I spent Tuesday with a specialist maker of observation aircraft that sells through dealers to foresters and coast guards. They want a fixed-wing drone that takes off and lands vertically, because their customers work from clearings and decks with no runway. It carries a stabilised day and thermal camera. They expect 150 a year.

**Flight.** Take-off mass is 14.2 kg. Hover should draw no more than 2,100 W at 44 V. It must then cruise for two hours at 17 m/s. The structure must take a 4 g pull-up and a 3 g landing.

**Battery.** Their dealers already charge and service one pack, and we must use it: 44 V, 20 Ah, 195 x 74 x 122 mm, 3.8 kg. It must be changed while the aircraft stands on its feet.

**Camera.** It looks ahead up to the horizon. On any heading it sees the ground from 40° below level to straight down. It must clear the ground by 50 mm.

**Field use.** Everything travels in cases 1.4 m long inside. One person fits the outer wings without tools. The aircraft must stand on a 15° slope, in steady rain or strong sun. One press of a button on the aircraft must cut every propeller's motor without relying on software.

**Service.** Dealers have ordinary hand tools. They must be able to change a motor, its electronics or a servo without cutting the airframe open. Use ISO fasteners.

**Price.** Dealers want to sell it at €45,000 with camera and one battery. That leaves about €15,000 for parts and labour, and at this volume there is little money for tooling. Processes and suppliers are up to us.

The designer's answer:

**Hovering on 2,100 W, cruising on a sixth of that**

The pack holds 880 Wh. If I keep a tenth in reserve and spend three minutes hovering, two hours of cruise may take about 340 W. The two jobs want different propellers: hover needs 35 N from each of four rotors, cruise only about 10 N in all. Tilting the rotors would save a motor, but each propeller would then run far from its best point for two hours, and every boom would need a bearing and a drive. I use four fixed lift rotors and a nose propeller.

Ideal hover power falls as the rotor grows. A 20 inch rotor lifting 35 N needs 291 W ideally, so four need 1,170 W, or about 2,050 W at 57% overall efficiency. With 15 inch rotors it would be 2,700 W. The lift motors turn 170 rpm/V, which gives 0.056 N m/A, so 30 A gives 1.7 N m. Hover at 14.2 kg needs about 0.9 N m, within the rated 1.0. Full thrust is 65 N per rotor.

At 17 m/s, 1.03 m² of wing carries 14.2 kg at a lift coefficient of 0.76. I spread it over 5 m. A 3.5 m span of the same area has 1.6 N more induced drag, which costs about 55 W of the 340.

The nose motor gives 0.050 N m/A, or 1.26 N m at 25 A; I allow 0.8 N m for the climb. Its blades fold, and an angle sensor lets the controller park them level for landing.

**A 5 m wing in a 1.4 m case**

A half wing in one piece is too long, so the wing parts at the booms and again 820 mm further out. The longest piece is a tip panel with its joiner, 1,105 + 101 = 1,206 mm. Solid 7075 bars slide into box sockets, 4 mm pins set the incidence, and six thumb locks hold the joints. Blind plugs carry the wiring across.

At 4 g each half wing lifts 278 N, acting 1.06 m out: 295 N m at the centre. The spar caps are 18 x 2 mm there, with middles 24.2 mm apart, so they carry 12.2 kN at 339 MPa. That calls for 7075-T6, which yields near 500. A tip lifts 90 N at 460 mm. Its joiner, 12.9 x 7.9 mm with chamfered edges, sees about 335 MPa at its first bolt hole.

The booms also twist the centre panel. One front rotor at full thrust gives 65 N x 0.453 m = 29 N m. A 30 x 20 x 1 mm aluminium box tube ahead of the spar takes this at 27 MPa, and at about four times that beside its screw holes, where 6061-T6 yields near 275.

**Skins that the price allows**

The aircraft has 22 large shells. Laid up in carbon sandwich they would be lighter, but hand work on 22 shells does not fit €15,000. I vacuum-form them in ASA, which stands up to sunlight and needs only simple moulds, then trim them on a router. The wing's 1.8 m² of 1 mm sheet weighs about 2 kg, perhaps twice a carbon skin. Rigid foam webs, cut on steel-rule dies, support it against buckling. Forming asks for shallow halves without undercuts, so wings split at the chord plane and bodies down the middle. Strips or lips back the body seams.

Plain ribs and spar webs are laser-cut plywood, and half-laps locate most of the wing's ribs. Control surfaces and leading-edge strips are routed cedar. Metal end ribs are milled. Brackets, ducts and covers are sintered PA12, because 150 a year does not pay for injection moulds. One servo bay and linkage serves all four surfaces. At 25 m/s an aileron needs 383 Pa x 0.049 m² x 0.05 m x 0.25 = 0.23 N m, and the servo's rated 0.35 N m becomes about 0.5 at the hinge.

**Booms, feet and the battery**

Each boom is a formed shell round two 25 x 1 mm aluminium tubes. Full thrust bends a tube to about 65 MPa at its cable hole, the weakest section; the hole's edge sees up to three times that, still below yield.

Feet under the pod would stand too close together. I put a leg under each boom, 1.1 m apart, and a skid under the fin. All three are 25 x 12 x 1 mm oval tube. A 3 g landing puts 220 N on a leg; with a 64 mm lever that is 45 MPa.

The pack is 74 mm wide and the pod 73 mm inside, and the wing blocks the way in from above. So the pack hangs below in its own belly, centred within 7 mm of the middle of the rotor pattern. Four side screws release it. Its plug must drop 37 mm to leave the pod, and the belly stands 52 mm off the ground.

**The camera**

The turret hangs ahead of the belly. Direct-drive motors turn pan and tilt on 17 x 26 x 5 mm bearings, and a slip ring lets pan run endlessly. Swinging about 0.9 kg up to 120°/s in a tenth of a second takes 0.04 N m; the motor is rated at 0.07 and peaks at 0.1. Tilt moves less mass. Four silicone mounts of 10 N/mm under about 1.1 kg bounce at 30 Hz, well below the rotors' 82 Hz in hover.

**Wiring, rain and the stop**

I buy motors, propellers, controllers, servos, cameras, radio and connectors. Power leaves one board under the wing and runs behind the spar. All five motors at their peak take 145 A, under the pack's 150 A fuse. The controllers' common return passes through transistors whose gates are fed only through the stop button's closed contact, so one press opens it without a processor.

Cooling air and rain stay in a duct in the nose and leave through its floor. A foam-sealed baffle keeps them from the radio and the boards.

**Building and servicing it**

The turret, boards and leads go onto an open chassis, and the pod's halves are glued round it. The nose controller and radio form a drawer that plugs itself in. Wing panels are laid up in their lower skins. The centre panel is screwed to the pod, the booms push on, and the aircraft then stands while the outer panels follow. Lift controllers come out through hatches under the booms, servos through covers in the skins.

**Check against the brief**

- Mass 14.2 kg: missed. I estimate 16.1 kg, mostly the price of ASA and aluminium. Carbon wing skins would save about 1 kg, if hand work on ten of them fits the price and the aerial moves out of their shadow; another 0.9 kg has to be found.
- Hover 2,100 W: missed. At that mass it takes 56 A x 44 V = 2,460 W, and the lift motors work at about their rated torque. At 14.2 kg it would take 2,050 W, only 2% under the limit and with the efficiency assumed, so a hover test must confirm it.
- Two hours at 17 m/s: missed on paper, even with the mass down. At 14.2 kg hover leaves 345 W, but 10 N takes 10 x 55 / 1.6 = 344 W, and radio and cameras 12 W more; at 16.1 kg it leaves 335 W against about 370 W, as induced drag grows. It also needs less drag or a more efficient nose drive, then a test.
- 4 g: missed at 16.1 kg. The caps and joiners hold by calculation at 14.2 kg, but at 16.1 kg the caps reach 384 MPa and the tip joiner 380. With aviation's factor of 1.5 that is about 570, where 7075-T6 breaks: both need less mass or more section. Wider caps would lie closer together and leave no room for the 22 mm sockets between them, so caps and sockets have to be worked out together; the model doesn't have that. Webs, skins and glue are to be tested.
- 3 g landing: holds by calculation, to be tested. The leg tubes see 45 MPa with 16.1 kg, far below the yield of 6061-T6. Rubber feet 20 mm across are rated for 16 kg each, which is 157 N against 220 N. Mine are 25 mm across, with 1.56 times the area, and rated for 25 kg, or 245 N, which leaves a tenth for a heavier aircraft. The glued sockets are untried. All this is with both legs down together: one landing first could put up to 440 N on its foot, so that load has to be worked out and may call for larger feet.
- Pack: missed as the dealers' own. It fits, and comes out with the aircraft standing, but it is glued into its belly, so every spare needs a belly too. It must be clamped instead, with plugs on its leads, in a belly that the user can open. The clamps, the opening and its seal against rain have to be worked out; the model doesn't have them.
- Horizon ahead: met at level, though the turret's rim shades the top 2.5 mm of the day camera's window. Above 17° below level the camera looks through the turning propeller. That picture must be tested in flight and shown to the buyer; if it doesn't serve, the nose drive or the turret has to move.
- Ground on any heading: met. Looking aft, the belly clears the view from about 31° below level, and 40° is asked.
- Camera clearance: met, 61 mm against 50.
- Cases: met, 1,206 mm of 1,400.
- Outer wings without tools: the locks need none, but one person must hold a button down while pushing joiner and plug home. A trial has to show that.
- 15° slope: met. It tips at about 24° forward, its weakest direction.
- Rain and sun: to be tested, above all hot skins under load.
- Stop: in the circuit as asked; to be tested. The button lies about 330 mm from the tips of the front rotors, so a safe way to reach it, or a better place, has to be worked out.
- Service: met for propeller drives and servos, but a new motor needs its plug wired on after its leads are drawn through; I have to ask whether dealers can solder. The turret's motors are glued in and can't be changed alone, so dealers must change the whole turret, whose four upper mount screws are reached through the top covers. That misses the brief for these two motors, until screws hold them or the buyer agrees to whole turrets as spares.
- ISO fasteners: met for nuts and most screws. ISO 7380 starts at M3, so the M2.5 button heads must become ISO 7045 pan heads, if there is room for them; the small clips are to DIN, which the buyer has to allow.
- Price: not costed; parts and labour have to be added up against the €15,000. Formed skins, sintered fittings and the repeated servo bay serve it.

Other weak spots: a nose blade pointing down clears the ground by only 26 mm, so the autopilot starts the nose motor only in the air. The yoke stops the folding blades at 75°. At 85° their tips would turn 46 mm from the axis as the motor starts, and strike the pod's lower corners, which reach 54 mm; at 75° the blades clear pod and cowl all round, though by only 2 mm at their roots. The motor branches have no fuses of their own. Each needs one that carries full thrust, since a rotor lost in hover drops the aircraft, yet saves its leads in a short; its rating and a place for it have to be worked out. I estimate flutter at about 42 m/s, which needs a test before anyone dives the aircraft.

design.py (build123d, millimetres) builds the pieces and their assembly, and ends with product, the parts list, where each made piece names the folder of its shop programs. Its other words: bodies: what moves as one, the first standing still; joins: how the copies of a body hold; joints: a tree, each at 0 in the pose drawn; stops: copies that meet at the end of a range; loops: pins that close a linkage; springs: their two ends; cables: drawn only; order: each copy with the way it comes from, and how far; show: about six seconds of the product at work; yearly: how many are made in a year; spec: the ratings, loads, sizes and flows of such a product; drives: what moves each axis; tools: tool points with their payload; balances: it walks, flies, swims or balances. Part 1 of 6:

FILE: design.py
"""X runs aft from the wing spar, y to the right wing, z up.
Heights are counted from a datum just under the belly; STAND lifts that datum onto the feet."""

import math
from bisect import bisect
from collections import namedtuple
from functools import cache

from build123d import *


LEFT, RIGHT = -1, 1
LOWER, UPPER = -1, 1
SIDES = (LEFT, RIGHT)
BOND = 0.08  # glue line
PLAY = 0.3  # across a seat that is sintered or cut by laser
CLEAR = 0.45  # between a frame and the free side of a formed wall
SEAM_LAP, SEAM_GAP, STRIP_GAP = 12, 0.24, 0.2  # behind a seam of two formed halves lies a lip or a strip: its lap on each, the glue line of a lip and of a strip
SEAM_STRIP_T, SEAM_T, SEAM_RAIL = 0.8, 1.2, 9  # a strip of the shells' own plastic; a sintered lip, and the rails of one that stands free

# Wing. Its frame lies in the chord plane, on the spar.
WING_Z, INCIDENCE = 260, 4
DIHEDRAL, DIHEDRAL_Z = 2, 22  # the outer panels rise from the top edge of their root ribs
CENTRE_HALF, BOOM_WIDE, MID_LONG, TIP_LONG = 525, 50, 820, 1105
CHORD, NOSE_X, TIP_CHORD = 238, -82, 222
TRAIL_X = NOSE_X + CHORD
HINGE_AT = 0.73  # of the chord
AILERON_X = TRAIL_X - (1 - HINGE_AT) * TIP_CHORD
AILERON_END, TIP_RAKE = 985, 15
WING_FOIL = {UPPER: (0.19, 0.27, 0.2), LOWER: (0.1, 0.07, 0.06)}  # class-shape weights, 12% thick
EDGE = 0.6  # half the trailing edge
WING_SKIN = 1.0
FOAM_T, FOAM_PRESSED, CENTRE_WEBS, MID_WEBS, TIP_WEBS, TIP_NOSE_END = 10, 0.3, (-45, 43, 80), (-40, 43, 80), (-20, 50), 520  # x of the webs of rigid 50 kg/m3 foam that keep the skins from buckling
NOSE_STRIP = (2.2, 14)  # both skins lap on a cedar strip in the leading edge: from and to behind the nose
TIP_STRIP_END, STAB_STRIP_END, FIN_STRIP_END = 1060, 320, 410
TIP_STRIP_GAP = 0.22  # the tips' skins are formed a little thick
TORQUE_AT, TORQUE_TUBE, TORQUE_WALL, TORQUE_R = (-24.5, 5.1), (30, 20), 1, 2  # box tube that takes the booms' pitching moment to the saddle
CRUSH_SPACER = (7, 20)  # where a wing screw passes that tube
CABLE_LANE = (27.5, 6.5, 17, 12)  # through the ribs: x, z, length, height
RIB_FACE, RIB_SPIGOT = 7, 5  # an end rib between the skins, and inside them
CAP_T = 2
CENTRE_CAP, MID_CAP = (18, 15), (18, 7)  # widths, inboard and outboard
PLY = 3  # ribs and webs
SPAR_T = 2  # plate spars of the tips and the tail
REAR_WEB_X = 108
CENTRE_RIBS, MID_RIBS, TIP_RIBS = (-255, -140, 140, 255, 362), (230, 390, 550), (100, 560, 750)
TIP_SPAR_END, STAB_SPAR_END, FIN_SPAR_END = 780, 250, 310
SOCKET_W, SOCKET_WALL, SOCKET_R = 15, 1, 2  # box tube round each joiner
MAIN_SOCKET, TIP_SOCKET = (22, 135), (10, 105)  # height, length
JOINER_PLAY, JOINER_EDGE, JOINER_END = 0.12, 1, 4  # the anodising takes 0.04 of the play
SPAR_BOLTS_Y, SPAR_BOLT_HOLE = (22, 90), 3.2  # two M3 through tip spar, socket and joiner
PIN_D, PIN_LONG, PIN_OUT = 4, 18, 6  # incidence pins
ROOT_PINS, TIP_PINS = ((-63, 3), (120, 2.5)), ((-34, 3), (118, 3))
PLUG_AT, PLUG = (35, 6.5), (30, 12, 12)  # connector in each joint: place; width, height, depth
PLUG_NOSE = (27, 9, 7)  # an XT60 pair (15.5 x 8.1) beside seven signal contacts at 2.54
RIB_WINDOWS = ((-20, 6, 14, 14), (58.5, 6.5, 9, 12), (92, 5, 18, 7))  # x, z, length, height
LOCK_X, LOCK_BORE, LOCK_STEM, LOCK_TRAVEL = 70, 4.2, 2.2, 3  # a button is held down to join or part two panels
STUD_D, STUD_Z, STUD_IN, STUD_OUT = 6, 10, 11, 9
STUD_X = LOCK_X + (STUD_D + LOCK_STEM) / 2 + 0.3
STUD_NECK, STUD_GROOVE = 4.3, 3.4
LOCK_SHOULDER, LOCK_BODY, LOCK_TOP, LOCK_FLOOR = 10.6, 3.6, 20.2, -1.2
LOCK_DISH, NOSE_GROOVE = (9, 1), (-65, 2)  # finger dish round a button: radius, depth; groove across the end ribs: x, width
LOCK_THREAD = LOCK_FLOOR + 1.3
LOCK_SPRING = dict(wire=0.4, outer=3.8, active_coils=6, free_length=11)
SADDLE_RIB = (18, 36)
WING_SCREWS = ((-70, 30, 5), (-20, 30, TORQUE_AT[1] - TORQUE_TUBE[1] / 2 + TORQUE_WALL + CRUSH_SPACER[1]), (14.5, 30, 5), (100, 30, 5))  # x, y, height of the head's seat; the third pair stands clear of the spar cap
SLEEVE_WALL, SLEEVE_WEB, SENSOR_WAY = 1.5, 6, (748, 15)  # ties the tip socket to both caps; y, z of a cable hole
WING_PLUG_X, WING_PLUG, WING_PLUG_Z = 78, (24, 35.9), (-20, -4.5, 11)  # two XT60 pairs and a row of signal contacts, which mate as the wing is set on the saddle: its bottom, mating face and top
AERIAL_Y, AERIAL_SCREWS, AERIAL_HIGH, AERIAL_LEAD_X = -362, (14, 70), 45, 32
STRIP_X, STRIP_Y, STRIP, STRIP_SCREWS, HARD_RIB = 37, 300, (54, 10, 2.2), (16, 58), 16
STRIP_SLOT = (24, 6)  # under the strip cover, down to the servo's lead
PITOT_D, PITOT_LONG, PITOT_Z, AIRSPEED, AIRSPEED_AT = 4, 90, 1, (30, 14, 12), (-27, 5.5)
PITOT_SEAT, PITOT_CORE = 15, (2.2, 8)  # the jacket's depth in the rib; diameter of the inner tube, and how far it runs on
PITOT_CHAMBER, NIPPLE = 3, (2, 14, 8)  # behind each of the two tubes; a hose nipple's diameter, length and free length
TERMINATOR = (12, 8, 5)  # ends the wing's CAN bus on the left

# Control surfaces. One servo bay and linkage serves all four
HINGE_GAP, HINGE_STRIP, FLAP_BEVEL, FLAP_EDGE = 0.5, (14, 0.25), 30, 1.3
SERVO_AHEAD, SERVO_ARM, SERVO_BAY, SERVO_IN = 55, 16, 60, 17
SERVO_CASE = ((-7, 23), (0, 28), (-5, 5))
SERVO_LUGS, SERVO_LUG_Y, SERVO_LUG_Z = (-11, 27), 14, 0.75
LINK_Y, LINK_T, LINK_PIN, ROD_D, ROD_LONG = -4.5, 2.5, 2, 2.5, 40
CLEVIS_LONG, CLEVIS_SLOT, CLEVIS_WIDE, CLEVIS_HIGH = 14, 6, 5.6, 5
HATCH = (8, 12, 47, 44)  # x, y, length, width
HORN_TANG, HORN_HIGH = (10, 20), SERVO_ARM + 0.5

# Tail
TAIL_FOIL = {UPPER: (0.15, 0.14, 0.13), LOWER: (0.15, 0.14, 0.13)}
TAIL_SKIN, TAIL_SPAR_X = 0.8, -77
STAB_AT, STAB_HALF, STAB_CHORD, ELEVATOR_HALF = (1015, 0, 206), 350, 150, 290
STAB_BLOCK, STAB_RIB_Y, STAB_SCREWS = 20, 200, (-62, -20)
FIN_AT, FIN_HIGH, FIN_CHORD, FIN_THICK, RUDDER_END, FIN_FOOT, FIN_RIBS = (1240, 0, 194), 440, 220, 0.8, 385, 20, (190, 300)  # FIN_THICK: of the stabiliser's section
STAB_PLUG = (7, 9.5, 14.5)  # mates as the stabiliser is set on the pylon: diameter, length of plug and socket
TUBE_D, TUBE_WALL, TUBE_Z, TUBE_X = 22, 1, 174, (206, 1130)
TAIL_SOCKET_X, TAIL_SOCKET_D, TAIL_COLLAR_D, TAIL_SCREW_X, TAIL_PLUG_D, TAIL_THROAT = (126, 296), 26, 31, 286, 14, (22, 190)

# Lift booms. Rows: x, half width, bottom, top, corner radius
BOOM_Y = CENTRE_HALF + BOOM_WIDE / 2
ROTORS_X, MOTOR_Z = (-453, 437), 275
BOOM_PLATE, BOOM_SKIN, WINDOW_R = 2, 1.2, 3.2
BOOM_HALF = BOOM_WIDE / 2 - BOOM_PLATE
BOOM_ROWS = ((-423, 18, 267, 298, 9), (-409, 18, 267, 298, 9), (-372, 16, 267, 298, 12), (-335, 15.5, 266, 298, 13), (-270, 17, 259, 298, 13), (-200, 20.5, 249, 298, 11), (-150, 22.5, 246, 298, 10), (-105, BOOM_HALF, 246, 298, 10),
             (160, BOOM_HALF, 246, 298, 10), (200, 20.5, 248, 298, 11), (280, 15.5, 264, 298, 13), (335, 15.5, 267, 298, 13), (362, 16.5, 267, 298, 12), (393, 18, 267, 298, 9), (407, 18, 267, 298, 9))
ARM_D, ARM_WALL, ARM_LONG, ARM_Z, ARM_HOLE = 25, 1, 390, 282, 222  # tubes that stiffen the formed shells
SEAT_T, SEAT_R, SEAT_NECK, SEAT_BLOCK, SEAT_SPIGOT, SEAT_BORE, SEAT_WAY = 5, 25, 16, (30, 36), 24, 18, 13
ESC_X, ESC, ESC_Z, ESC_EARS, ESC_SINK = (-140, 124), (50, 22, 11), 261, 58, (40, 16, 5)
ESC_HATCH, ESC_HATCH_OUT = (114, 24), 7  # in the boom's underside, over controller, plugs and bush
ESC_PLUG, ESC_PLUG_Y, ESC_SOCKET = (12, 7.6, 17), 8, 6  # its nose takes an MR30 insert (13.7 x 5.1), or an XT30 (10.2 x 5.2) and four signal contacts
ARM_BUSH = (12, 8.5, 16)  # hole, bore, flange
Outrunner = namedtuple("Outrunner", "d high stator stack shaft stud bolts")
LIFT_MOTOR, NOSE_MOTOR = Outrunner(56, 32, 50, 14, 4, 5, 12), Outrunner(42, 60, 35, 30, 6, 12, 15)
MOTOR_BOLTS, MOTOR_BASE = 25, 4
PROP_HUB, PROP_CLAMP = (24, 8), (22, 2)
PROP_ROWS = ((9, 10, 11, 0, 6), (32, 10, 11, 8, 5), (52, 12, 21, 16, 4), (80, 15, 31, 14, 3.5), (125, 16, 27, 10, 3), (175, 14, 20, 8, 2.4), (225, 11, 12, 6, 1.8), (250, 8, 8, 5, 1.4), (254, 5, 5, 5, 1))  # r, ahead, behind, pitch, thickness
PROP_ANGLES = (125, 24, 118, 60)  # front left, front right, rear left, rear right

# Landing gear: a leg under each boom and a skid under the fin, all of one flat oval tube
LEG_TUBE, LEG_WALL, LEG_RAKE = (25, 12), 1, 16
LEG_X, LEG_LONG, LEG_SOCKET = -88, 250, (45, 4)  # x of the foot; depth and wall of the socket
SKID_X, SKID_LONG, SKID_SOCKET = 1204, 165, (35, 2.5)
KEEL_X, KEEL = -11.5, (49, 23)  # where a leg's socket leaves the boom
SHOE_LONG, SHOE_SPIGOT = 26, 22
PAD, PAD_STUD, PAD_POST, PAD_Z = (25, 20), (6, 18), 18, -25  # rubber feet; they leave room to lower the battery module out

# Pod, belly and nose
POD_SKIN, DRAFT = 1.5, 1.5
POD_ROWS = ((-450, 31, 179, 250, 14), (-390, 33, 177, 254, 13), (-325, 34.5, 173, 257, 12), (-240, 36, 168, 257, 11), (-190, 37, 165, 257, 11), (-125, 38, 151, 257, 10), (-90, 38, 148, 257, 10),
            (-30, 38, 148, 252, 10), (60, 38, 148, 245, 10), (125, 38, 148, 239, 10), (165, 35, 148, 232, 10), (225, 26, 151, 212, 11), (275, 16, 158, 190, 13))
BELLY_ROWS = ((-122, 38, 18, 144, 11), (-114, 43, 12, 147.5, 9), (-75, 43, 7.3, 147.5, 7), (75, 43, 7.3, 147.5, 7), (130, 42, 11, 147.5, 8), (180, 37, 22, 147.5, 10), (225, 28, 50, 148, 10), (250, 21, 100, 150, 10), (258, 17, 126, 151, 9))
POD_TOP, POD_HALF = 257, 38
SADDLE_X, SADDLE_STEP, SADDLE_WALL, SADDLE_R = (-80, 125), (242, 226), 3, 4.5
SADDLE_HATCH = (2, 128, 49)  # under the wing; both boards come out here: x, length, width
HANGERS_X, HANGER, HANGER_HEAD, HANGER_SCREW_Z = (-60, 60), (16, 66.4, 173), 24, 166  # the battery module's two hangers: length, width, top; length of the head
PACK, PACK_PLAY = ((-112, 83), (-37, 37), (17, 139)), 2.5  # it stands on the hangers' sills, and glue beds it in the play
BELLY_VENT = (-98, 35, 10)  # x, z, diameter
BELLY_DRAIN = (0, 16, 4)  # rain leaves through the floor of each half, beside the seam strip: x, y, diameter
PACK_PANEL_X, PACK_PANEL_Z, PANEL_HOLE = (104, 130), 112, 16  # master switch and charge socket, in the belly's right side
COVERS = ((-280.5, 34, 30), (-204, 66, 40), (-138, 62, 50))  # x, length, width
COVER_CORNERS = ((6, 4.5, 4.5), (6, 4.5, 4.5), (12, 5, 7.5))  # radius; a screw's distance from the end and from the side
COVER_OPENINGS = (((18, 16),), ((50, 26),), ((46, 41), (54, 25)))  # the rear one is a cross, over all the autopilot's plugs
COVER_T, COVER_Z, SUNK_HEAD = 1.2, POD_TOP - 0.7, (4.2, 1)
COVER_SKIRT, GASKET_T = (0.8, 0.7), 1  # width and height of the skirt, which leaves the foam squeezed by 30%
BREATHERS, BREATHER = ((-260, 14), (-165, 27.5)), (5, 3, 3)  # x, y; head's diameter and height, shank
BUTTONS_X, BUTTON_D, BUTTON_RIM = (-310, -251), 8, 12  # arm, stop
FRAME_T, FRAMES_X, FRAME_WINDOW, FRAME_TOP = 2, (-300, -182), 56, 242
FRONT_WINDOWS = ((209, 52, 13), (240, 40, 9))  # z, width, height
MOUNT_X, MOUNT_Z, MOUNT_WALLS, MOUNT_TABS = (125, 247), (166, 184), ((125, 4), (184, 4), (237, 10)), (17, 29)  # the tail mount's cheeks; x and thickness of its walls; y of the deck's tabs
LINER_X, LINER_BOSS, FIREWALL_SCREWS = (-446, -368), (8.4, 14), (24.5, (196, 233))  # the duct that is glued into the nose; a boss's diameter and length; y and z of its screws
BAFFLE, BAFFLE_Z, BAFFLE_LAND, BAFFLE_FOAM = (39, 50), 214, 3.9, (3, 2)  # it shuts the duct's rear wall; its gasket as cut and as squeezed
AIR_OUTLET = (-394, 36, 10)  # cooling air and rain leave ahead of the baffle: x, length, half width
TRAY_PLUG, TRAY_PLUG_Z, TRAY_PLUG_LONG, TRAY_PLUG_EARS = (26, 12), 226, (8, 12), 34  # an XT30 pair, eight signal contacts and a coaxial one; length of plug and socket
TRAY_LEADS = {"plus": (9, 3.5), "minus": (4.5, 3.5), "throttle": (1, 1.5), "radio": (-3, 3), "aerial": (-9, 2.5)}  # y at that plug, diameter; the first three are potted in the baffle
DECK_Z, DECK_T, DECK_HALF, DECK_END, TAB = 178, 3, 31.5, MOUNT_X[0] - BOND, 20
TRAY_Z, TRAY_HALF, TRAY_NECK, TRAY_TONGUE = 196, 16, 15, 12  # it is drawn out forward with the firewall
RIM_X, RIM_Z, RIM_HALF, RIM_T = (-320, -102), POD_TOP - 1.8, 23.5, 3.5  # the frame under the top covers
POWER_BOARD, PILOT_BOARD, TURRET_BOARD = (10, 128, 56), (-128, 86, 54), (0, 58, 48)  # x, length, width
PILOT_SCREWS, PILOT_POST = (16.5, 11), 30  # the autopilot stands high under the rear cover
POWER_PADS = {"battery": ((50, 10), (50, -10)), "left": ((3.6, -20), (-3.6, -20)), "right": ((3.6, 20), (-3.6, 20)), "nose": ((-58, 12), (-58, 7)), "avionics": ((-57, -8),), "stop": ((-15, -23),)}  # plus, minus; XT60 to the wings, XT30 to the nose
WIRE_HOLES = {"battery": 6.2, "left": 4.5, "right": 4.5}
PILOT_PLUGS = {"supply": (15.5, 0), "left wing": (4, -18.5), "right wing": (4, 18.5), "tail": (-14, -18.5), "range": (-26.5, -18.5), "battery": (-12, 18.5), "satellite": (-22.5, 18.5), "arm": (-31.5, 18.5), "turret": (-34, 0), "tray": (-26.5, 0)}
TURRET_PLUGS = {"ring": (24.5, 4), "ring supply": (-24.5, 5), "tilt motor": (-24.5, 15), "tilt encoder": (24.5, -8), "daylight": (-24.5, -7), "thermal": (24.5, 17), "gyro": (-24.5, -17)}  # all at the edge, clear of the yoke
BOARD_T, BOARD_POST, BOARD_INSET = 1.6, 10, 4
POWER_PLUG = (18, 40)  # the battery's plug, with two 8 mm contacts 20 apart; its socket is soldered under the power board
RADIO, NOSE_ESC_X = ((-365, -308), (-12.5, 12.5), (0, 18)), -408
RANGER, RANGER_Z, RANGER_LENS = (20, 20, 14), 193.5, (12, 21)  # on the front frame
RANGER_X = FRAMES_X[0] - RANGER[0] / 2
FIREWALL_T, NOSE_Z, NOSE_BOLTS, NOSE_SPACER, NOSE_PLATE_T = 4, 221, 34, 15, 5
NOSE_PLATE_X = POD_ROWS[0][0] - NOSE_SPACER
NOSE_BORE, PARK_MAGNET, PARK_SENSOR = 11, (6, 2.5), (10.9, 3.5)  # the angle of the nose motor's shaft is read through its plate
COWL_ROWS = ((-461, 29.5, 182, 249, 14), (-490, 27.5, 188, 248, 17), (-524, 24.5, 195, 247, 22))
YOKE, BLADE_PIN, BLADE_ROOT, BLADE_HEEL, BLADE_FOLD = (8, 64, 14), 28, 8, 5.7, 75
BLADE_POSE = {LEFT: 4, RIGHT: BLADE_FOLD}
BLADE_ROWS = ((3, 5, 6, 4), (12, 8, 7, 4), (22, 14, 13, 3.5), (36, 20, 23, 3), (70, 17, 30, 2.6), (120, 11, 28, 2.2), (170, 6, 21, 1.6), (212, 2, 9, 1))  # r from the pin, depth, width, thickness

# Turret. All within and below its dome
TURRET_X, TURRET_R, DOME_Z, BAND_Z, COLLAR_Z, TILT_Z, SHELL_T = -238, 64, 95, 85, 79, 70, 2
LUG_AT, LUG, LUG_Z, LUG_T, LUG_HOLE = (42, 40), 18, 160, 3, 3
DOME_VENT = (209, 28, 12, 4)  # bearing, elevation, length, height
DAMPER_AT, DAMPER, DAMPER_WAIST = (42, 20), 15, 8
WELL = (2 * DAMPER_AT[0] + DAMPER + 5, 2 * DAMPER_AT[1] + DAMPER + 4)  # the opening in the pod's floor
PAN_SEAL, PAN_SEAL_PRESSED = (58, 10), 2.5  # soft foam ring between pan housing and deck
MAZE_GAP, MAZE_T, SKIRT_Z = 0.6, 1.2, 151.5  # running gap and wall of the labyrinths at the dome's top and round the ball
HOOD_SCREWS, VENT_PATCH = (10, 118), (17, 9, 0.3)  # x, z
BEARING, BEARING_RINGS, CLIP_GROOVE = (17, 26, 5), (19.9, 20.3), (16.2, 1.1)  # bearing 6803, circlip DIN 471
STATOR_D, STATOR_STACK, STATOR_BORE, STATOR_COIL, ROTOR_LONG = 40, 8, 25.5, 3.6, 12
HOUSING_D, SPACER_LONG, ENCODER, READER_LONG = 44, 3.6, (24, 3), 9.2
PAN_Z, PAN_TOP, PAN_UPPER, PAN_FLANGE, PAN_BOLTS = 156, 203, 168, 60, 52
SHAFT_FLANGE, YOKE_BOLTS, YOKE_TOP, YOKE_WIDE = (48, 4), 28, 149, 36
YOKE_SHEET, YOKE_T = 3, 2.5  # the arms of yoke and cradle are faced and bored after bending
YOKE_ARM_Y, YOKE_KNEE, YOKE_BEND_R, YOKE_EYE, TILT_PILOT = 35.5, 22, 3, 29, 30
TILT_BOLTS, TILT_ANGLES, BAND_SCREW_Z, DOME_SCREW_Z = 51, (0, 60, 120, 180), 104, 103
BALL_R, BALL_HALF, BALL_FACE, TILT_POSE = 52, 33, -45, 30
TILT_RANGE, TILT_OVERRUN = (-10, 130), 5  # of the cameras, in degrees below level; from each end to its stop
TILT_STOP_R = (23, 28)  # a rib on each flank of the ball meets the hood's lower edge, so that the leads can't be wound up
CRADLE_Y, CRADLE_BACK, CRADLE_HIGH, HUB_D, HUB_BOLTS = 27.5, 30, 30, 30, 24.5
WINDOWS = ((-11, 26), (15.5, 18))  # y, diameter: daylight, thermal
SHAFT_BORE, SHAFT_PILOT, PILOT_PLAY = 12, 15, 0.04  # all three shafts are hollow, and are centred by a spigot
GYRO, GYRO_Y = (10, 12, 3), 2
SLIP_RING, SLIP_FLANGE, SLIP_BOLTS, SLIP_Z = (12.5, 22, 8, 10), (24, 2), 18, 186  # body and its rotor: diameter, length

STAND = Pos(0, 0, PAD[1] - PAD_Z)
WING = Pos(0, 0, WING_Z) * Rot(0, INCIDENCE, 0)
OUTER = {s: WING * Pos(0, s * (CENTRE_HALF + BOOM_WIDE), DIHEDRAL_Z) * Rot(s * DIHEDRAL, 0, 0) * Pos(0, 0, -DIHEDRAL_Z) for s in SIDES}
TIPS = {s: OUTER[s] * Pos(0, s * MID_LONG, 0) for s in SIDES}
STAB_PLACE, FIN_PLACE = Pos(*STAB_AT), Pos(*FIN_AT) * Rot(90, 0, 0)
TURRET = Pos(TURRET_X, 0, 0)
BALL = TURRET * Pos(0, 0, TILT_Z) * Rot(0, -TILT_POSE, 0)
CUT, KEEP = Mode.SUBTRACT, Mode.INTERSECT
ON = (Align.CENTER, Align.CENTER, Align.MIN)
X, Y, Z = Vector(1, 0, 0), Vector(0, 1, 0), Vector(0, 0, 1)


# ---------------------------------------------------------------- shared features

def aim(at, way):
    """A place at a point, with its z along a direction."""
    way = Vector(way)
    return Plane(at, x_dir=Y if abs(way.normalized().X) > 0.9 else X - way.normalized() * way.normalized().X, z_dir=way).location


def block(x, y, z, mode=Mode.ADD):
    with Locations(tuple((a + b) / 2 for a, b in (x, y, z))):
        Box(*(abs(b - a) for a, b in (x, y, z)), mode=mode)


def peg(at, way, d, length, mode=Mode.ADD):
    with Locations(aim(at, way)):
        Cylinder(d / 2, length, align=ON, mode=mode)


def about(middle, size):
    return middle - size / 2, middle + size / 2


def corners(x, y, middle=0):
    return [(middle + i * x, j * y) for i in (-1, 1) for j in (-1, 1)]


def circle_of(d, angles):
    return [(d / 2 * math.cos(math.radians(a)), d / 2 * math.sin(math.radians(a))) for a in angles]


def handed(part, side):
    return part if side == RIGHT else mirror(part, Plane.XZ)


def turned(profile):
    """A round piece from its half section (r, z)."""
    with BuildPart() as piece:
        with BuildSketch(Plane.XZ):
            with BuildLine():
                Polyline(profile, close=True)
            make_face()
        revolve(axis=Axis.Z)
    return piece.part


# ---------------------------------------------------------------- aerofoil bodies

def rounded_chord(chord, y, length, powers):
    return chord * (1 - (abs(y) / (length + 1)) ** powers[0]) ** powers[1]


def centre_station(y):
    """Leading edge, trailing edge, and the chord that sets the thickness."""
    return NOSE_X, TRAIL_X, CHORD


def mid_station(y):
    return NOSE_X + (CHORD - TIP_CHORD) * y / MID_LONG, TRAIL_X, CHORD


def hinged_station(hinge, chord, depth):
    return hinge - HINGE_AT * chord, hinge + (1 - HINGE_AT) * chord, depth


def tip_station(y):
    chord, last = (rounded_chord(TIP_CHORD, v, TIP_LONG, (1.8, 0.48)) for v in (y, AILERON_END))
    return hinged_station(AILERON_X + TIP_RAKE * (y / TIP_LONG) ** 30, chord, CHORD + (last - CHORD) * y / AILERON_END if y < AILERON_END else chord)


def stab_station(y):
    chord, last = (rounded_chord(STAB_CHORD, v, STAB_HALF, (5, 0.5)) for v in (y, ELEVATOR_HALF))
    return hinged_station(0, chord, STAB_CHORD * (1 - (1 - min(chord / last, 1)) ** 1.5))


def fin_station(y):
    chord, last = (rounded_chord(FIN_CHORD, v, FIN_HIGH, (2.2, 0.45)) for v in (y, RUDDER_END))
    return hinged_station(0, chord, FIN_THICK * (FIN_CHORD + (last - FIN_CHORD) * y / RUDDER_END if y < RUDDER_END else chord))


def toward_tip(root, tip, count):
    """Loft stations, closer together at the rounded end."""
    return tuple(root + (tip - root) * math.sin(math.pi / 2 * k / count) for k in range(count)) + (tip,)


# ys: loft stations; shut: ends that the skins close; spar: front and rear face; web: front of the rear web; flap: span of the control surface; servo: y, z of its output
Panel = namedtuple("Panel", "name station skin ys shut spar web hinge flap servo")
STAB_YS = toward_tip(0, STAB_HALF, 12)
CENTRE = Panel("centre", centre_station, WING_SKIN, (RIB_FACE - CENTRE_HALF, CENTRE_HALF - RIB_FACE), (), None, REAR_WEB_X, None, None, None)
MID = Panel("mid", mid_station, WING_SKIN, (RIB_FACE, MID_LONG - RIB_FACE), (), None, REAR_WEB_X, None, None, None)
TIP = Panel("tip", tip_station, WING_SKIN, toward_tip(RIB_FACE, TIP_LONG, 20), (-1,), (SOCKET_W / 2, SOCKET_W / 2 + SPAR_T), AILERON_X - 5, AILERON_X, (RIB_FACE, AILERON_END), (STRIP_Y + HARD_RIB / 2 + SERVO_IN, 3))
STAB = Panel("stab", stab_station, TAIL_SKIN, tuple(-y for y in STAB_YS[:0:-1]) + STAB_YS, (0, -1), (TAIL_SPAR_X, TAIL_SPAR_X + SPAR_T), -5, 0, (-ELEVATOR_HALF, ELEVATOR_HALF), (STAB_BLOCK / 2 + SERVO_IN, 0))
FIN = Panel("fin", fin_station, TAIL_SKIN, toward_tip(0, FIN_HIGH, 14), (-1,), (TAIL_SPAR_X, TAIL_SPAR_X + SPAR_T), -5, 0, (0, RUDDER_END), (FIN_FOOT + SERVO_IN, 0))
FOIL_STEPS = tuple((1 - math.cos(math.pi * k / 16)) / 2 for k in range(17))


def foil_point(panel, y, face, s, inset=0):
    """x, z on the upper or lower face at a fraction s of the chord, inset along its normal."""
    nose, tail, depth = panel.station(y)
    a, b, c = (TAIL_FOIL if panel.skin == TAIL_SKIN else WING_FOIL)[face]
    high = lambda u: depth * math.sqrt(u) * (1 - u) * (a * (1 - u) ** 2 + 2 * b * u * (1 - u) + c * u * u) + EDGE * u
    before, after = max(s - 0.012, 0), s + 0.012
    slope = math.atan2(high(after) - high(before), (after - before) * (tail - nose))
    return nose + s * (tail - nose) + inset * math.sin(slope), face * (high(s) - inset * math.cos(slope))


def level(panel, y, face, x, inset=0):
    """Height of that face, or of a surface inset from it, at x."""
    low, high = 0, 1
    for _ in range(30):
        s = (low + high) / 2
        low, high = (s, high) if foil_point(panel, y, face, s, inset)[0] < x else (low, s)
    return foil_point(panel, y, face, s, inset)[1]


def foil_edge(panel, y, face, inset=0, at=None):
    points = [foil_point(panel, y, face, s, inset) for s in FOIL_STEPS]
    return Edge.make_spline([Vector(x, y if at is None else at, z) for x, z in points], parameters=list(range(len(points))))


@cache
def half_body(panel, face, inset=0, past=0):
    """The body between one face and the chord plane. With past it is carried on beyond that plane and the open ends."""
    ys, wires = list(panel.ys), []
    for end, way in ((0, -1), (-1, 1)):
        ys[end] += way * (-inset if end in panel.shut else past)
    for y in ys:
        blunt = inset * (y / STAB_HALF) ** 11 * (panel is STAB)  # its tips are steep, so the wall there lies along y
        edge = foil_edge(panel, max(y, 0) if panel is FIN else y + blunt, face, inset, y)
        nose, tail = edge @ 0, edge @ 1
        back = [(tail.X + 0.3, y, -3 * face), (nose.X - 0.2, y, -3 * face)] if past else [(tail.X + 0.05, y, 0)]
        wires.append(Wire([edge, *Wire.make_polygon([tail, *back, nose], close=False).edges()]))
    if panel is CENTRE:
        return Solid.extrude(Face(wires[0]), Y * (ys[1] - ys[0]))
    return Solid.make_loft(wires, ruled=len(wires) == 2)


def foil_outline(panel, y, inset=0, x0=None, x1=None):
    """The section at y in its own (x, z) plane: whole, or between two x."""
    with BuildSketch() as section:
        with BuildLine():
            if x0 is None:
                upper, lower = ([foil_point(panel, y, face, s) for s in FOIL_STEPS] for face in (UPPER, LOWER))
                Spline(upper[::-1] + lower[1:])
            else:
                upper, lower = ([(x, level(panel, y, face, x, inset)) for x in (x0 + (x1 - x0) * (k / 12) ** 1.7 for k in range(13))] for face in (UPPER, LOWER))
                Spline(upper), Spline(lower), Line(upper[0], lower[0])
            Line(upper[-1], lower[-1])
        make_face()
    return section.sketch


def across(y):
    """Sketch plane at y whose axes are x and z; its normal points to -y."""
    return Plane.XZ.offset(-y)


# ---------------------------------------------------------------- rounded-box bodies: pod, belly, booms, cowl

def row_at(rows, x):
    """Half width, bottom, top and corner radius at x, on curves that never overshoot the rows."""
    rates = [[(v - u) / (b[0] - a[0]) for u, v in zip(a, b)] for a, b in zip(rows, rows[1:])]
    slopes = [rates[0], *([2 * p * q / (p + q) if p * q > 0 else 0 for p, q in zip(a, b)] for a, b in zip(rates, rates[1:])), rates[-1]]
    k = min(max(bisect([r[0] for r in rows], x) - 1, 0), len(rows) - 2)
    h = rows[k + 1][0] - rows[k][0]
    t = (x - rows[k][0]) / h
    return [(1 + 2 * t) * (1 - t) ** 2 * a + t * (1 - t) ** 2 * h * p + t * t * (3 - 2 * t) * b + t * t * (t - 1) * h * q for a, b, p, q in zip(rows[k], rows[k + 1], slopes[k], slopes[k + 1])][1:]


def inner_row(rows, x, wall):
    here, before, after = (row_at(rows, x + d) for d in (0, -1, 1))
    half, low, high = (v + way * wall * math.hypot(1, (b - a) / 2) for v, a, b, way in zip(here, before, after, (-1, 1, -1)))
    return half, low, high, here[3] - wall


def half_section(x, half, low, high, r, back, skew):
    """The right half of a section, with draft on top and bottom, carried on by back beyond the middle; skew gives a shut end its draft."""
    lean = math.tan(math.radians(DRAFT))
    wire = Wire.make_polygon([(x + skew * lean * y, y, z - way * lean * y) for y, z, way in ((-back, high, 1), (half, high, 1), (half, low, -1), (-back, low, -1))])
    return wire.fillet_2d(r, wire.vertices().group_by(Axis.Y)[-1])


@cache
def half_hull(rows, wall=0, back=0, past=0):
    """The right half of a body; with wall, the room in it, which runs on by past at both ends."""
    first, last = rows[0][0] - past, rows[-1][0] + past
    xs = [first + (last - first) * (1 - math.cos(math.pi * k / 44)) / 2 for k in range(45)]
    return Solid.make_loft([half_section(x, *inner_row(rows, x, wall), back, (first + last - 2 * x) / (last - first) * (rows is BELLY_ROWS)) for x in xs])


def half_room(rows, wall):
    """The room in a shell. The belly is shut at both ends, the others are open."""
    return half_hull(rows, wall, 2, -wall) if rows is BELLY_ROWS else half_hull(rows, wall, 1, 1)


def hull_outline(rows, x, wall, play=BOND):
    """A frame's outline at x in its own (y, z) plane: bonded at the sides, clear of top, bottom and corners."""
    near = [inner_row(rows, x + d, wall) for d in (0, FRAME_T)]
    half, low, high = min(r[0] for r in near) - play / 2, max(r[1] for r in near) + CLEAR, min(r[2] for r in near) - CLEAR
    drop = half * math.tan(math.radians(DRAFT))
    with BuildSketch() as section:
        with Locations((0, (low + high) / 2)):
            RectangleRounded(2 * half, high - low - 2 * drop, near[0][3] + 1)
    return section.sketch


def seam_level(rows, x, wall, face, y=0):
    """Height of the floor (LOWER) or the roof of the room in a body."""
    (half, low, high, r), lean = inner_row(rows, x, wall), math.tan(math.radians(DRAFT))
    beyond = abs(y) - half + r
    drop = lean * abs(y) if beyond < r * lean else lean * (half - r) + r * math.hypot(1, lean) - math.sqrt(r * r - beyond * beyond)
    return (high if face == UPPER else low) - face * drop


def seam_lip(rows, wall, face, x0, x1, thick=SEAM_T, inset=0, lap=SEAM_LAP):
    """Lies behind the upper or lower seam; both halves are glued on it."""
    levels = [seam_level(rows, x, wall, face) for x in (x0, x1)]
    with BuildPart() as lip:
        block((x0, x1), (0, lap), ((max if face == LOWER else min)(levels) - face * 14, levels[0] + face * 60))
        add(half_room(rows, wall).moved(Pos(0, 0, -face * (SEAM_GAP + inset))), mode=KEEP)
        add(half_room(rows, wall).moved(Pos(0, 0, -face * (SEAM_GAP + inset + thick))), mode=CUT)
        mirror(about=Plane.XZ)
    return lip.part


def seam_strip_inset(name):
    """The booms' walls are formed a little thick."""
    return BOND if name in BOOM_STRIPS else STRIP_GAP - SEAM_GAP


def seam_strip(name):
    """Glued into the right half first, so that it leads the left half on"""
    return seam_lip(*SEAM_STRIPS[name], SEAM_STRIP_T, seam_strip_inset(name))


def pod_section(x, inset=0):
    """The room in the pod at x, less a glue line and an inset."""
    half, low, high, r = inner_row(POD_ROWS, x, POD_SKIN + SEAM_GAP - BOND / 2 + inset)
    drop = half * math.tan(math.radians(DRAFT))
    wire = Wire.make_polygon([(x, 0, low), (x, half, low + drop), (x, half, high - drop), (x, 0, high), (x, -half, high - drop), (x, -half, low + drop)])
    return wire.fillet_2d(r, [v for v in wire.vertices() if abs(v.Y) > 1])


def pod_room(x0, x1, inset=0):
    return Solid.make_loft([pod_section(x0 + (x1 - x0) * k / 6, inset) for k in range(7)])


def along(x):
    """Sketch plane at x whose axes are y and z."""
    return Plane.YZ.offset(x)


# ---------------------------------------------------------------- wing and tail panels

def mirrored(place, side):
    """The place of the left-hand copy of a piece that stands there on the right."""
    plane, flip = Plane(place), lambda v: Vector(v.X, side * v.Y, v.Z)
    return Plane(flip(plane.origin), x_dir=flip(plane.x_dir), z_dir=flip(plane.z_dir)).location


def cap_width(panel, y):
    inboard, outboard = CENTRE_CAP if panel is CENTRE else MID_CAP
    return inboard + (outboard - inboard) * abs(y) / (CENTRE_HALF if panel is CENTRE else MID_LONG)


@cache
def cap_level(panel, y, face):
    """Height of a spar cap's inner face: level in the centre panel, a straight slope in the middle panels."""
    ends = [face * (min(abs(level(panel, v, face, k * cap_width(panel, v) / 2, panel.skin + 0.01)) for k in (-1, 1)) - CAP_T) for v in (0, MID_LONG * (panel is MID))]
    return ends[0] + (ends[1] - ends[0]) * y / MID_LONG


SOCKET_Z = round((cap_level(CENTRE, 0, UPPER) + cap_level(CENTRE, 0, LOWER)) / 2, 2)
RIB_DEEP = RIB_FACE + RIB_SPIGOT
SOCKET_RIB_Y = MID_LONG - TIP_SOCKET[1] + PLY / 2
TORQUE_HOLES = [(WING_SCREWS[1][0] - TORQUE_AT[0], s * WING_SCREWS[1][1]) for s in SIDES]


@cache
def hinge_line(panel):
    return [Vector(panel.hinge, y, level(panel, y, UPPER, panel.hinge)) for y in panel.flap]


@cache
def flap_place(panel):
    """A control surface's frame: y along its hinge, x aft in its flat upper face."""
    a, b = hinge_line(panel)
    spots = [a + (b - a) * (k / 4) for k in range(5)]
    slope = sum((p.Z - EDGE) / (panel.station(p.Y)[1] - p.X) for p in spots) / len(spots)
    normal = Vector(1, 0, -slope).cross(b - a)
    return Plane((a + b) / 2, x_dir=(b - a).cross(normal), z_dir=normal).location


@cache
def bay_place(panel):
    """A servo's frame: the origin on its output, y parallel to the hinge."""
    a, b = hinge_line(panel)
    return Plane((panel.hinge - SERVO_AHEAD, *panel.servo), x_dir=X, z_dir=X.cross(b - a)).location


def bay_rib_y(panel):
    return panel.servo[0] - SERVO_IN + SERVO_BAY + PLY / 2


def skin_openings(panel, face):
    """Windows (x, y, length, width, corner radius) and holes (x, y, diameter) of a skin."""
    windows, holes = [], []
    if panel.flap:
        y0, y1 = panel.flap[0] - (1.5 if panel is STAB else 10), panel.flap[1] + 1.5
        windows.append((panel.hinge - HINGE_GAP + 40, (y0 + y1) / 2, 80, y1 - y0, 1.6))
        if face == LOWER:
            windows.append((panel.hinge - SERVO_AHEAD + HATCH[0], panel.servo[0] + HATCH[1], *HATCH[2:], 4))
    if panel is CENTRE:
        holes += [(x, s * y, 7.6 if face == UPPER else 4.5) for x, y, _ in WING_SCREWS for s in SIDES]
        if face == UPPER:
            holes += [(x, AERIAL_Y, 3.2) for x in AERIAL_SCREWS] + [(AERIAL_LEAD_X, AERIAL_Y, 6)]
        else:
            windows.append((WING_PLUG_X, 0, *(size + 2 * PLAY for size in WING_PLUG), 3))
    if panel is TIP and face == UPPER:
        windows.append((STRIP_X, STRIP_Y, *(size + 2 * PLAY for size in STRIP[:2]), 2))
    if panel is STAB:
        holes += [(x, 0, 6 if face == UPPER else 3.2) for x in STAB_SCREWS] + [(16 - SERVO_AHEAD, 0, 7.6)] * (face == LOWER)
    return windows, holes


@cache
def skin(panel, face):
    windows, holes = skin_openings(panel, face)
    with BuildPart() as shell:
        add(half_body(panel, face))
        add(half_body(panel, face, panel.skin, 1), mode=CUT)
        if windows or holes:
            with BuildSketch():
                for x, y, length, width, r in windows:
                    with Locations((x, y)):
                        RectangleRounded(length, width, r)
                for x, y, d in holes:
                    with Locations((x, y)):
                        Circle(d / 2)
            extrude(amount=30, both=True, mode=CUT)
    return shell.part


def rib_range(panel, y, thick):
    """From where to where a rib runs: from its nose, the torque tube or a plate spar to the rear web."""
    nose = panel.station(y + thick / 2)[0]
    if panel is CENTRE:
        return nose + 5 if thick == SADDLE_RIB[1] - SADDLE_RIB[0] else TORQUE_AT[0] + (TORQUE_TUBE[0] + BOND) / 2, panel.web
    return panel.spar[1] if panel.spar else nose + NOSE_STRIP[1] + BOND, panel.web


def nose_strip_stations(panel, count=20):
    y0, y1 = {"centre": about(0, CENTRE_HALF - RIB_DEEP - SADDLE_RIB[1] - PLAY), "mid": (RIB_DEEP + PLAY, MID_LONG - RIB_DEEP - PLAY), "tip": (RIB_DEEP + PLAY, TIP_STRIP_END),
              "stab": about(0, 2 * STAB_STRIP_END), "fin": (PLAY, FIN_STRIP_END)}[panel.name]
    if panel in (CENTRE, MID):
        return y0, y1
    half = toward_tip(max(y0, 0), y1, count)
    return tuple(-y for y in half[:0:-1]) * (panel is STAB) + half


def nose_strip_section(panel, y, count=6):
    """The points (x, z) of its upper and of its lower face."""
    xs = [panel.station(y)[0] + NOSE_STRIP[0] + (NOSE_STRIP[1] - NOSE_STRIP[0]) * (k / count) ** 1.5 for k in range(count + 1)]
    return {face: [(x, level(panel, y, face, x, panel.skin + (TIP_STRIP_GAP if panel is TIP else STRIP_GAP))) for x in xs] for face in (UPPER, LOWER)}


@cache
def nose_strip(panel):
    """Lines up the skins at the leading edge, closes the torsion box and takes knocks"""
    wires = []
    for y in nose_strip_stations(panel):
        upper, lower = ([Vector(x, y, z) for x, z in points] for points in nose_strip_section(panel, y).values())
        wires.append(Wire([Edge.make_spline(upper, parameters=list(range(7))), Edge.make_line(upper[-1], lower[-1]), Edge.make_spline(lower[::-1], parameters=list(range(7))), Edge.make_line(lower[0], upper[0])]))
    with BuildPart() as strip:
        add(Solid.make_loft(wires, ruled=len(wires) == 2))
    return strip.part


def foam_webs(panel):
    """x and both ends of each."""
    first = RIB_DEEP + 0.5
    if panel is CENTRE:
        return [(x, SADDLE_RIB[1] + BOND, CENTRE_HALF - first) for x in CENTRE_WEBS]
    if panel is MID:
        return [(x, first, SOCKET_RIB_Y - PLY / 2 - BOND if x < 0 else MID_LONG - first) for x in MID_WEBS]
    nose, rear = TIP_WEBS
    return [(nose, first, TIP_NOSE_END), (rear, first, STRIP_Y - HARD_RIB / 2 - BOND), (rear, bay_rib_y(TIP) + PLY / 2 + BOND, TIP_RIBS[-1] - PLY / 2 - BOND)] * (panel is TIP)


def half_depth(panel, y, x):
    return sum(level(panel, y, face, x) for face in (LOWER, UPPER)) / 2


def foam_web(panel, k):
    """Half-lapped with the ribs. The sloping skins press one corner of each edge flat, and the glue fills the rest."""
    x, y0, y1 = foam_webs(panel)[k]
    ribs = {"centre": [(y, HARD_RIB if y == -AERIAL_Y else PLY) for y in CENTRE_RIBS] * (x > 0), "mid": [(y, PLY) for y in (*MID_RIBS, SOCKET_RIB_Y)], "tip": [(y, PLY) for y in TIP_RIBS] * (x > 0)}[panel.name]
    high = lambda y, face: face * (min(abs(level(panel, y, face, side, panel.skin)) for side in about(x, FOAM_T)) + FOAM_PRESSED)
    edges = [[(y, high(y, face)) for y in (y0 + (y1 - y0) * i / 6 for i in range(7))] for face in (LOWER, UPPER)]
    with BuildPart() as web:
        with BuildSketch(Plane.YZ):
            with BuildLine():
                for edge in edges:
                    Spline(edge) if panel is TIP else Line(edge[0], edge[-1])
                Line(edges[0][0], edges[1][0])
                Line(edges[0][-1], edges[1][-1])
            make_face()
            for y, wide in ribs:
                if y0 < y < y1:
                    with Locations((y, half_depth(panel, y, x) - 10 + BOND)):
                        Rectangle(wide + PLAY, 20, mode=CUT)
        extrude(amount=FOAM_T / 2, both=True)
    return web.part


def make_torque_tube():
    with BuildPart() as tube:
        with BuildSketch(Plane.XZ):
            RectangleRounded(*TORQUE_TUBE, TORQUE_R)
            RectangleRounded(*(size - 2 * TORQUE_WALL for size in TORQUE_TUBE), TORQUE_R - TORQUE_WALL, mode=CUT)
        extrude(amount=CENTRE_HALF - 1, both=True)
        for x, y in TORQUE_HOLES:
            peg((x, y, 0), Z, CRUSH_SPACER[0] + 0.1, TORQUE_TUBE[1], CUT)
            peg((x, y, 0), -Z, 4.5, TORQUE_TUBE[1], CUT)
    return tube.part

def rib_outline(panel, y, thick=PLY, socket=False):
    """A rib, notched for the spar caps and half-lapped with the webs."""
    x0, x1 = rib_range(panel, y, thick)
    outline = foil_outline(panel, abs(y) + thick / 2, panel.skin + BOND / 2, x0, x1)
    with BuildSketch() as flat:
        add(outline)
        if not panel.spar:
            for face in (UPPER, LOWER):
                open_front = 4 * (x0 > -CENTRE_CAP[0])  # no lip is left between cap and torque tube
                with Locations((-open_front / 2, cap_level(panel, y, face) + face * (5 - BOND / 2))):
                    Rectangle(cap_width(panel, y) + 0.6 + open_front, 10, mode=CUT)
            with Locations((0, SOCKET_Z + 10 * (not socket))):
                RectangleRounded(SOCKET_W + PLAY, TIP_SOCKET[0] + PLAY, SOCKET_R, mode=CUT) if socket else Rectangle(PLY + PLAY, 20, mode=CUT)
            with Locations(CABLE_LANE[:2]):
                RectangleRounded(*CABLE_LANE[2:], 3, mode=CUT)
        else:
            x, length = (32, 20) if panel is TIP and thick == PLY else (panel.hinge - SERVO_AHEAD + (-2 if panel is TIP else 14), 30 if panel is TIP else 26)
            low, high = (level(panel, abs(y), face, x + 10, panel.skin + 2.8) for face in (LOWER, UPPER))
            with Locations((x, (low + high) / 2)):
                SlotOverall(length, high - low, mode=CUT)
        for x, y0, y1 in foam_webs(panel):
            if x > x0 and y0 < abs(y) < y1:
                with Locations((x, half_depth(panel, abs(y), x) + 10)):
                    Rectangle(FOAM_T + PLAY, 20, mode=CUT)
    return flat.sketch


def rib(panel, y, socket=False):
    outline = rib_outline(panel, y, socket=socket)
    with BuildPart() as plate:
        extrude(Plane.XZ * outline, amount=PLY / 2, both=True)
    return plate.part


def saddle_rib():
    thick, middle = SADDLE_RIB[1] - SADDLE_RIB[0], sum(SADDLE_RIB) / 2
    outline = rib_outline(CENTRE, middle, thick)
    with BuildPart() as hard:
        extrude(Plane.XZ * outline, amount=thick / 2, both=True)
        with BuildSketch(Plane.XZ):
            with Locations(TORQUE_AT):
                RectangleRounded(*(size + PLAY for size in TORQUE_TUBE), TORQUE_R)
        extrude(amount=thick, both=True, mode=CUT)
        for x, y, seat in WING_SCREWS:
            peg((x, y - middle, -10), Z, 4.5, 40, CUT)
            peg((x, y - middle, min(seat, TORQUE_AT[1])), Z, 7.6, 20, CUT)
    return hard.part


def hard_rib(panel, y, screws, pilot):
    """A wide rib that takes two screws from above."""
    outline, recess = rib_outline(panel, y, HARD_RIB), strip_section(4 * PLAY, 1)
    with BuildPart() as hard:
        extrude(Plane.XZ * outline, amount=HARD_RIB / 2, both=True)
        for x in screws:
            peg((x, 0, level(panel, abs(y), UPPER, x) - 11), Z, pilot, 15, CUT)
        if panel is CENTRE:
            block(about(AERIAL_LEAD_X, 7), (-4, HARD_RIB), (8, 30), CUT)  # the aerial's lead comes down here
        else:
            extrude(Plane.XZ * recess, amount=STRIP[1] / 2 + PLAY, both=True, mode=CUT)
            block(about(STRIP_X, STRIP_SLOT[0]), about(0, STRIP_SLOT[1]), (8, 30), CUT)
    return hard.part


def make_stab_block():
    outline = foil_outline(STAB, 0, TAIL_SKIN + BOND / 2, STAB.spar[1], STAB.web)
    with BuildPart() as hard:
        extrude(Plane.XZ * outline, amount=STAB_BLOCK / 2, both=True)
        for x in STAB_SCREWS:
            peg((x, 0, -10), Z, 3.4, 20, CUT)
            peg((x, 0, 3), Z, 6, 10, CUT)
        block(about(16 - SERVO_AHEAD, 12), (-5, STAB_BLOCK), (-10, 2), CUT)  # cable way
    return hard.part


def cap(panel):
    y0, y1 = (-CENTRE_HALF + RIB_DEEP, CENTRE_HALF - RIB_DEEP) if panel is CENTRE else (RIB_DEEP + 0.1, MID_LONG - RIB_DEEP - 0.1)
    edge = [(cap_width(panel, y) / 2, y) for y in ((y0, 0, y1) if panel is CENTRE else (y0, y1))]
    with BuildPart() as strip:
        with BuildSketch():
            Polygon(*edge, *((-x, y) for x, y in edge[::-1]), align=None)
        extrude(amount=CAP_T / 2, both=True)
    return strip.part


def cap_place(panel, face):
    rise = (cap_level(panel, MID_LONG, face) - cap_level(panel, 0, face)) / MID_LONG
    return Pos(0, 0, cap_level(panel, 0, face) + face * CAP_T / 2) * Rot(math.degrees(math.atan(rise)), 0, 0)


def spar_web(panel):
    """The plywood web between the caps, from socket to socket."""
    y0, y1 = (MAIN_SOCKET[1] - CENTRE_HALF, CENTRE_HALF - MAIN_SOCKET[1]) if panel is CENTRE else (MAIN_SOCKET[1], MID_LONG - TIP_SOCKET[1])
    laps = [(y, PLY) for y in MID_RIBS]
    if panel is CENTRE:
        laps = [(y, PLY) for y in CENTRE_RIBS] + [(s * sum(SADDLE_RIB) / 2, SADDLE_RIB[1] - SADDLE_RIB[0]) for s in SIDES] + [(AERIAL_Y, HARD_RIB)]
    with BuildPart() as web:
        with BuildSketch(Plane.YZ):
            Polygon(*((y, cap_level(panel, y, face) - face * 0.02) for y, face in ((y0, LOWER), (y1, LOWER), (y1, UPPER), (y0, UPPER))), align=None)
            for y, wide in laps:
                with Locations((y, SOCKET_Z - 10 + BOND)):
                    Rectangle(wide + PLAY, 20, mode=CUT)
        extrude(amount=PLY / 2, both=True)
    return web.part


def plate_span(panel, rear):
    """Between which y a plate spar or a rear web runs."""
    return {"centre": about(0, 2 * (CENTRE_HALF - RIB_FACE - 0.5)), "mid": (RIB_FACE + 0.5, MID_LONG - RIB_FACE - 0.5), "tip": (RIB_DEEP, AILERON_END if rear else TIP_SPAR_END),
            "stab": about(0, 2 * (ELEVATOR_HALF if rear else STAB_SPAR_END)), "fin": (0, RUDDER_END if rear else FIN_SPAR_END)}[panel.name]


def span_plate(panel, rear):
    """A plate on edge along the span, which follows both skins: the spar, or the rear web."""
    (x0, x1), (y0, y1) = (panel.web, panel.web + PLY) if rear else panel.spar, plate_span(panel, rear)
    ys = [y0 + (y1 - y0) * k / 10 for k in range(11)]
    edges = [[(y, face * min(abs(level(panel, y, face, x, panel.skin + BOND / 2)) for x in (x0, x1))) for y in ys] for face in (LOWER, UPPER)]
    with BuildPart() as plate:
        with BuildSketch(Plane.YZ):
            with BuildLine():
                for edge in edges:
                    Line(edge[0], edge[-1]) if panel in (CENTRE, MID) else Spline(edge)
                Line(edges[0][0], edges[1][0])
                Line(edges[0][-1], edges[1][-1])
            make_face()
            for y in range(int(y0) + (130 if panel is TIP else 40), int(y1) - 20, 35) if not rear else ():  # lightening holes
                low, high = (level(panel, y, face, x0, panel.skin) for face in (LOWER, UPPER))
                with Locations((y, (low + high) / 2)):
                    SlotOverall(22, round((high - low) * 0.4), mode=CUT)
            if panel is TIP and not rear:
                with Locations(*((y, SOCKET_Z) for y in SPAR_BOLTS_Y)):
                    Circle(SPAR_BOLT_HOLE / 2, mode=CUT)
        extrude(amount=(x1 - x0) / 2, both=True)
    return plate.part


def groove_at(panel, y):
    x = NOSE_GROOVE[0] + panel.station(y)[0] - NOSE_X
    return x, level(panel, y, UPPER, x)


def joint_outline(panel, y, dish):
    """The section at a joint, with the groove near its nose and the dish round a lock's button."""
    section = foil_outline(panel, y)
    with BuildSketch() as flat:
        add(section)
        with Locations(groove_at(panel, y)):
            Circle(NOSE_GROOVE[1] / 2, mode=CUT)
        if dish:
            with Locations((LOCK_X + 1, level(panel, y, UPPER, LOCK_X) + LOCK_DISH[0] - LOCK_DISH[1])):
                Circle(LOCK_DISH[0], mode=CUT)
    return flat.sketch


PITOT_X = MID.station(MID_LONG)[0] + PITOT_SEAT
NIPPLES_X = (PITOT_X + PITOT_CHAMBER / 2, PITOT_X + PITOT_CORE[1] + PITOT_CHAMBER / 2)  # static, total


def pitot_drillings(side=RIGHT):
    """Start, way, diameter and depth. Jacket and inner tube are each glued into a drilling that ends in its own chamber, with its own nipple."""
    nose, step = Vector(PITOT_X - PITOT_SEAT, side * RIB_FACE / 2, PITOT_Z), PITOT_SEAT + PITOT_CHAMBER
    return [(nose, X, PITOT_D + 0.1, step), (nose + X * step, X, PITOT_CORE[0] + 0.1, PITOT_CORE[1]),
            *((Vector(x, side * RIB_DEEP, PITOT_Z), Y * -side, NIPPLE[0] + 0.1, RIB_DEEP - RIB_FACE / 2) for x in NIPPLES_X)]


def end_rib(panel, y, socket_high, pins, lock, pitot=False):
    """The metal rib that closes a panel: its face at y = 0, its spigot toward +y."""
    nose, inside = panel.station(y)[0], y + (-RIB_FACE if y > 0 else RIB_DEEP)
    face, spigot = joint_outline(panel, y, lock), foil_outline(panel, inside, panel.skin + BOND / 2, nose + 8, panel.web - 0.2)
    with BuildPart() as end:
        extrude(across(0) * face, amount=RIB_FACE, dir=Y)
        extrude(across(RIB_FACE) * spigot, amount=RIB_SPIGOT, dir=Y)
        with BuildSketch(across(0)):
            for x, z, length, high, r in rib_windows(panel, socket_high):
                with Locations((x, z)):
                    RectangleRounded(length, high, r)
            with Locations(*pins):
                Circle(PIN_D / 2 + 0.05)
            with Locations((STUD_X, STUD_Z)):
                Circle(STUD_D / 2 + 0.05)
        extrude(amount=-RIB_DEEP, mode=CUT)
        if lock:
            peg((LOCK_X, RIB_FACE / 2, LOCK_SHOULDER), -Z, LOCK_BORE, 20, CUT)
            with Locations((LOCK_X, RIB_FACE / 2, LOCK_SHOULDER)):
                Cone(LOCK_BORE / 2, 0, 0.3 * LOCK_BORE, align=ON, mode=CUT)  # the drill's point
            peg((LOCK_X, RIB_FACE / 2, LOCK_THREAD), -Z, 5, 12, CUT)  # M5
            peg((LOCK_X, RIB_FACE / 2, 0), Z, LOCK_STEM + 0.1, 30, CUT)
        for start, way, d, depth in pitot_drillings() * pitot:
            peg(start - way, way, d, depth + 1, CUT)
            with Locations(aim(start + way * depth, way)):
                Cone(d / 2, 0, 0.3 * d, align=ON, mode=CUT)  # the drill's point
    return end.part
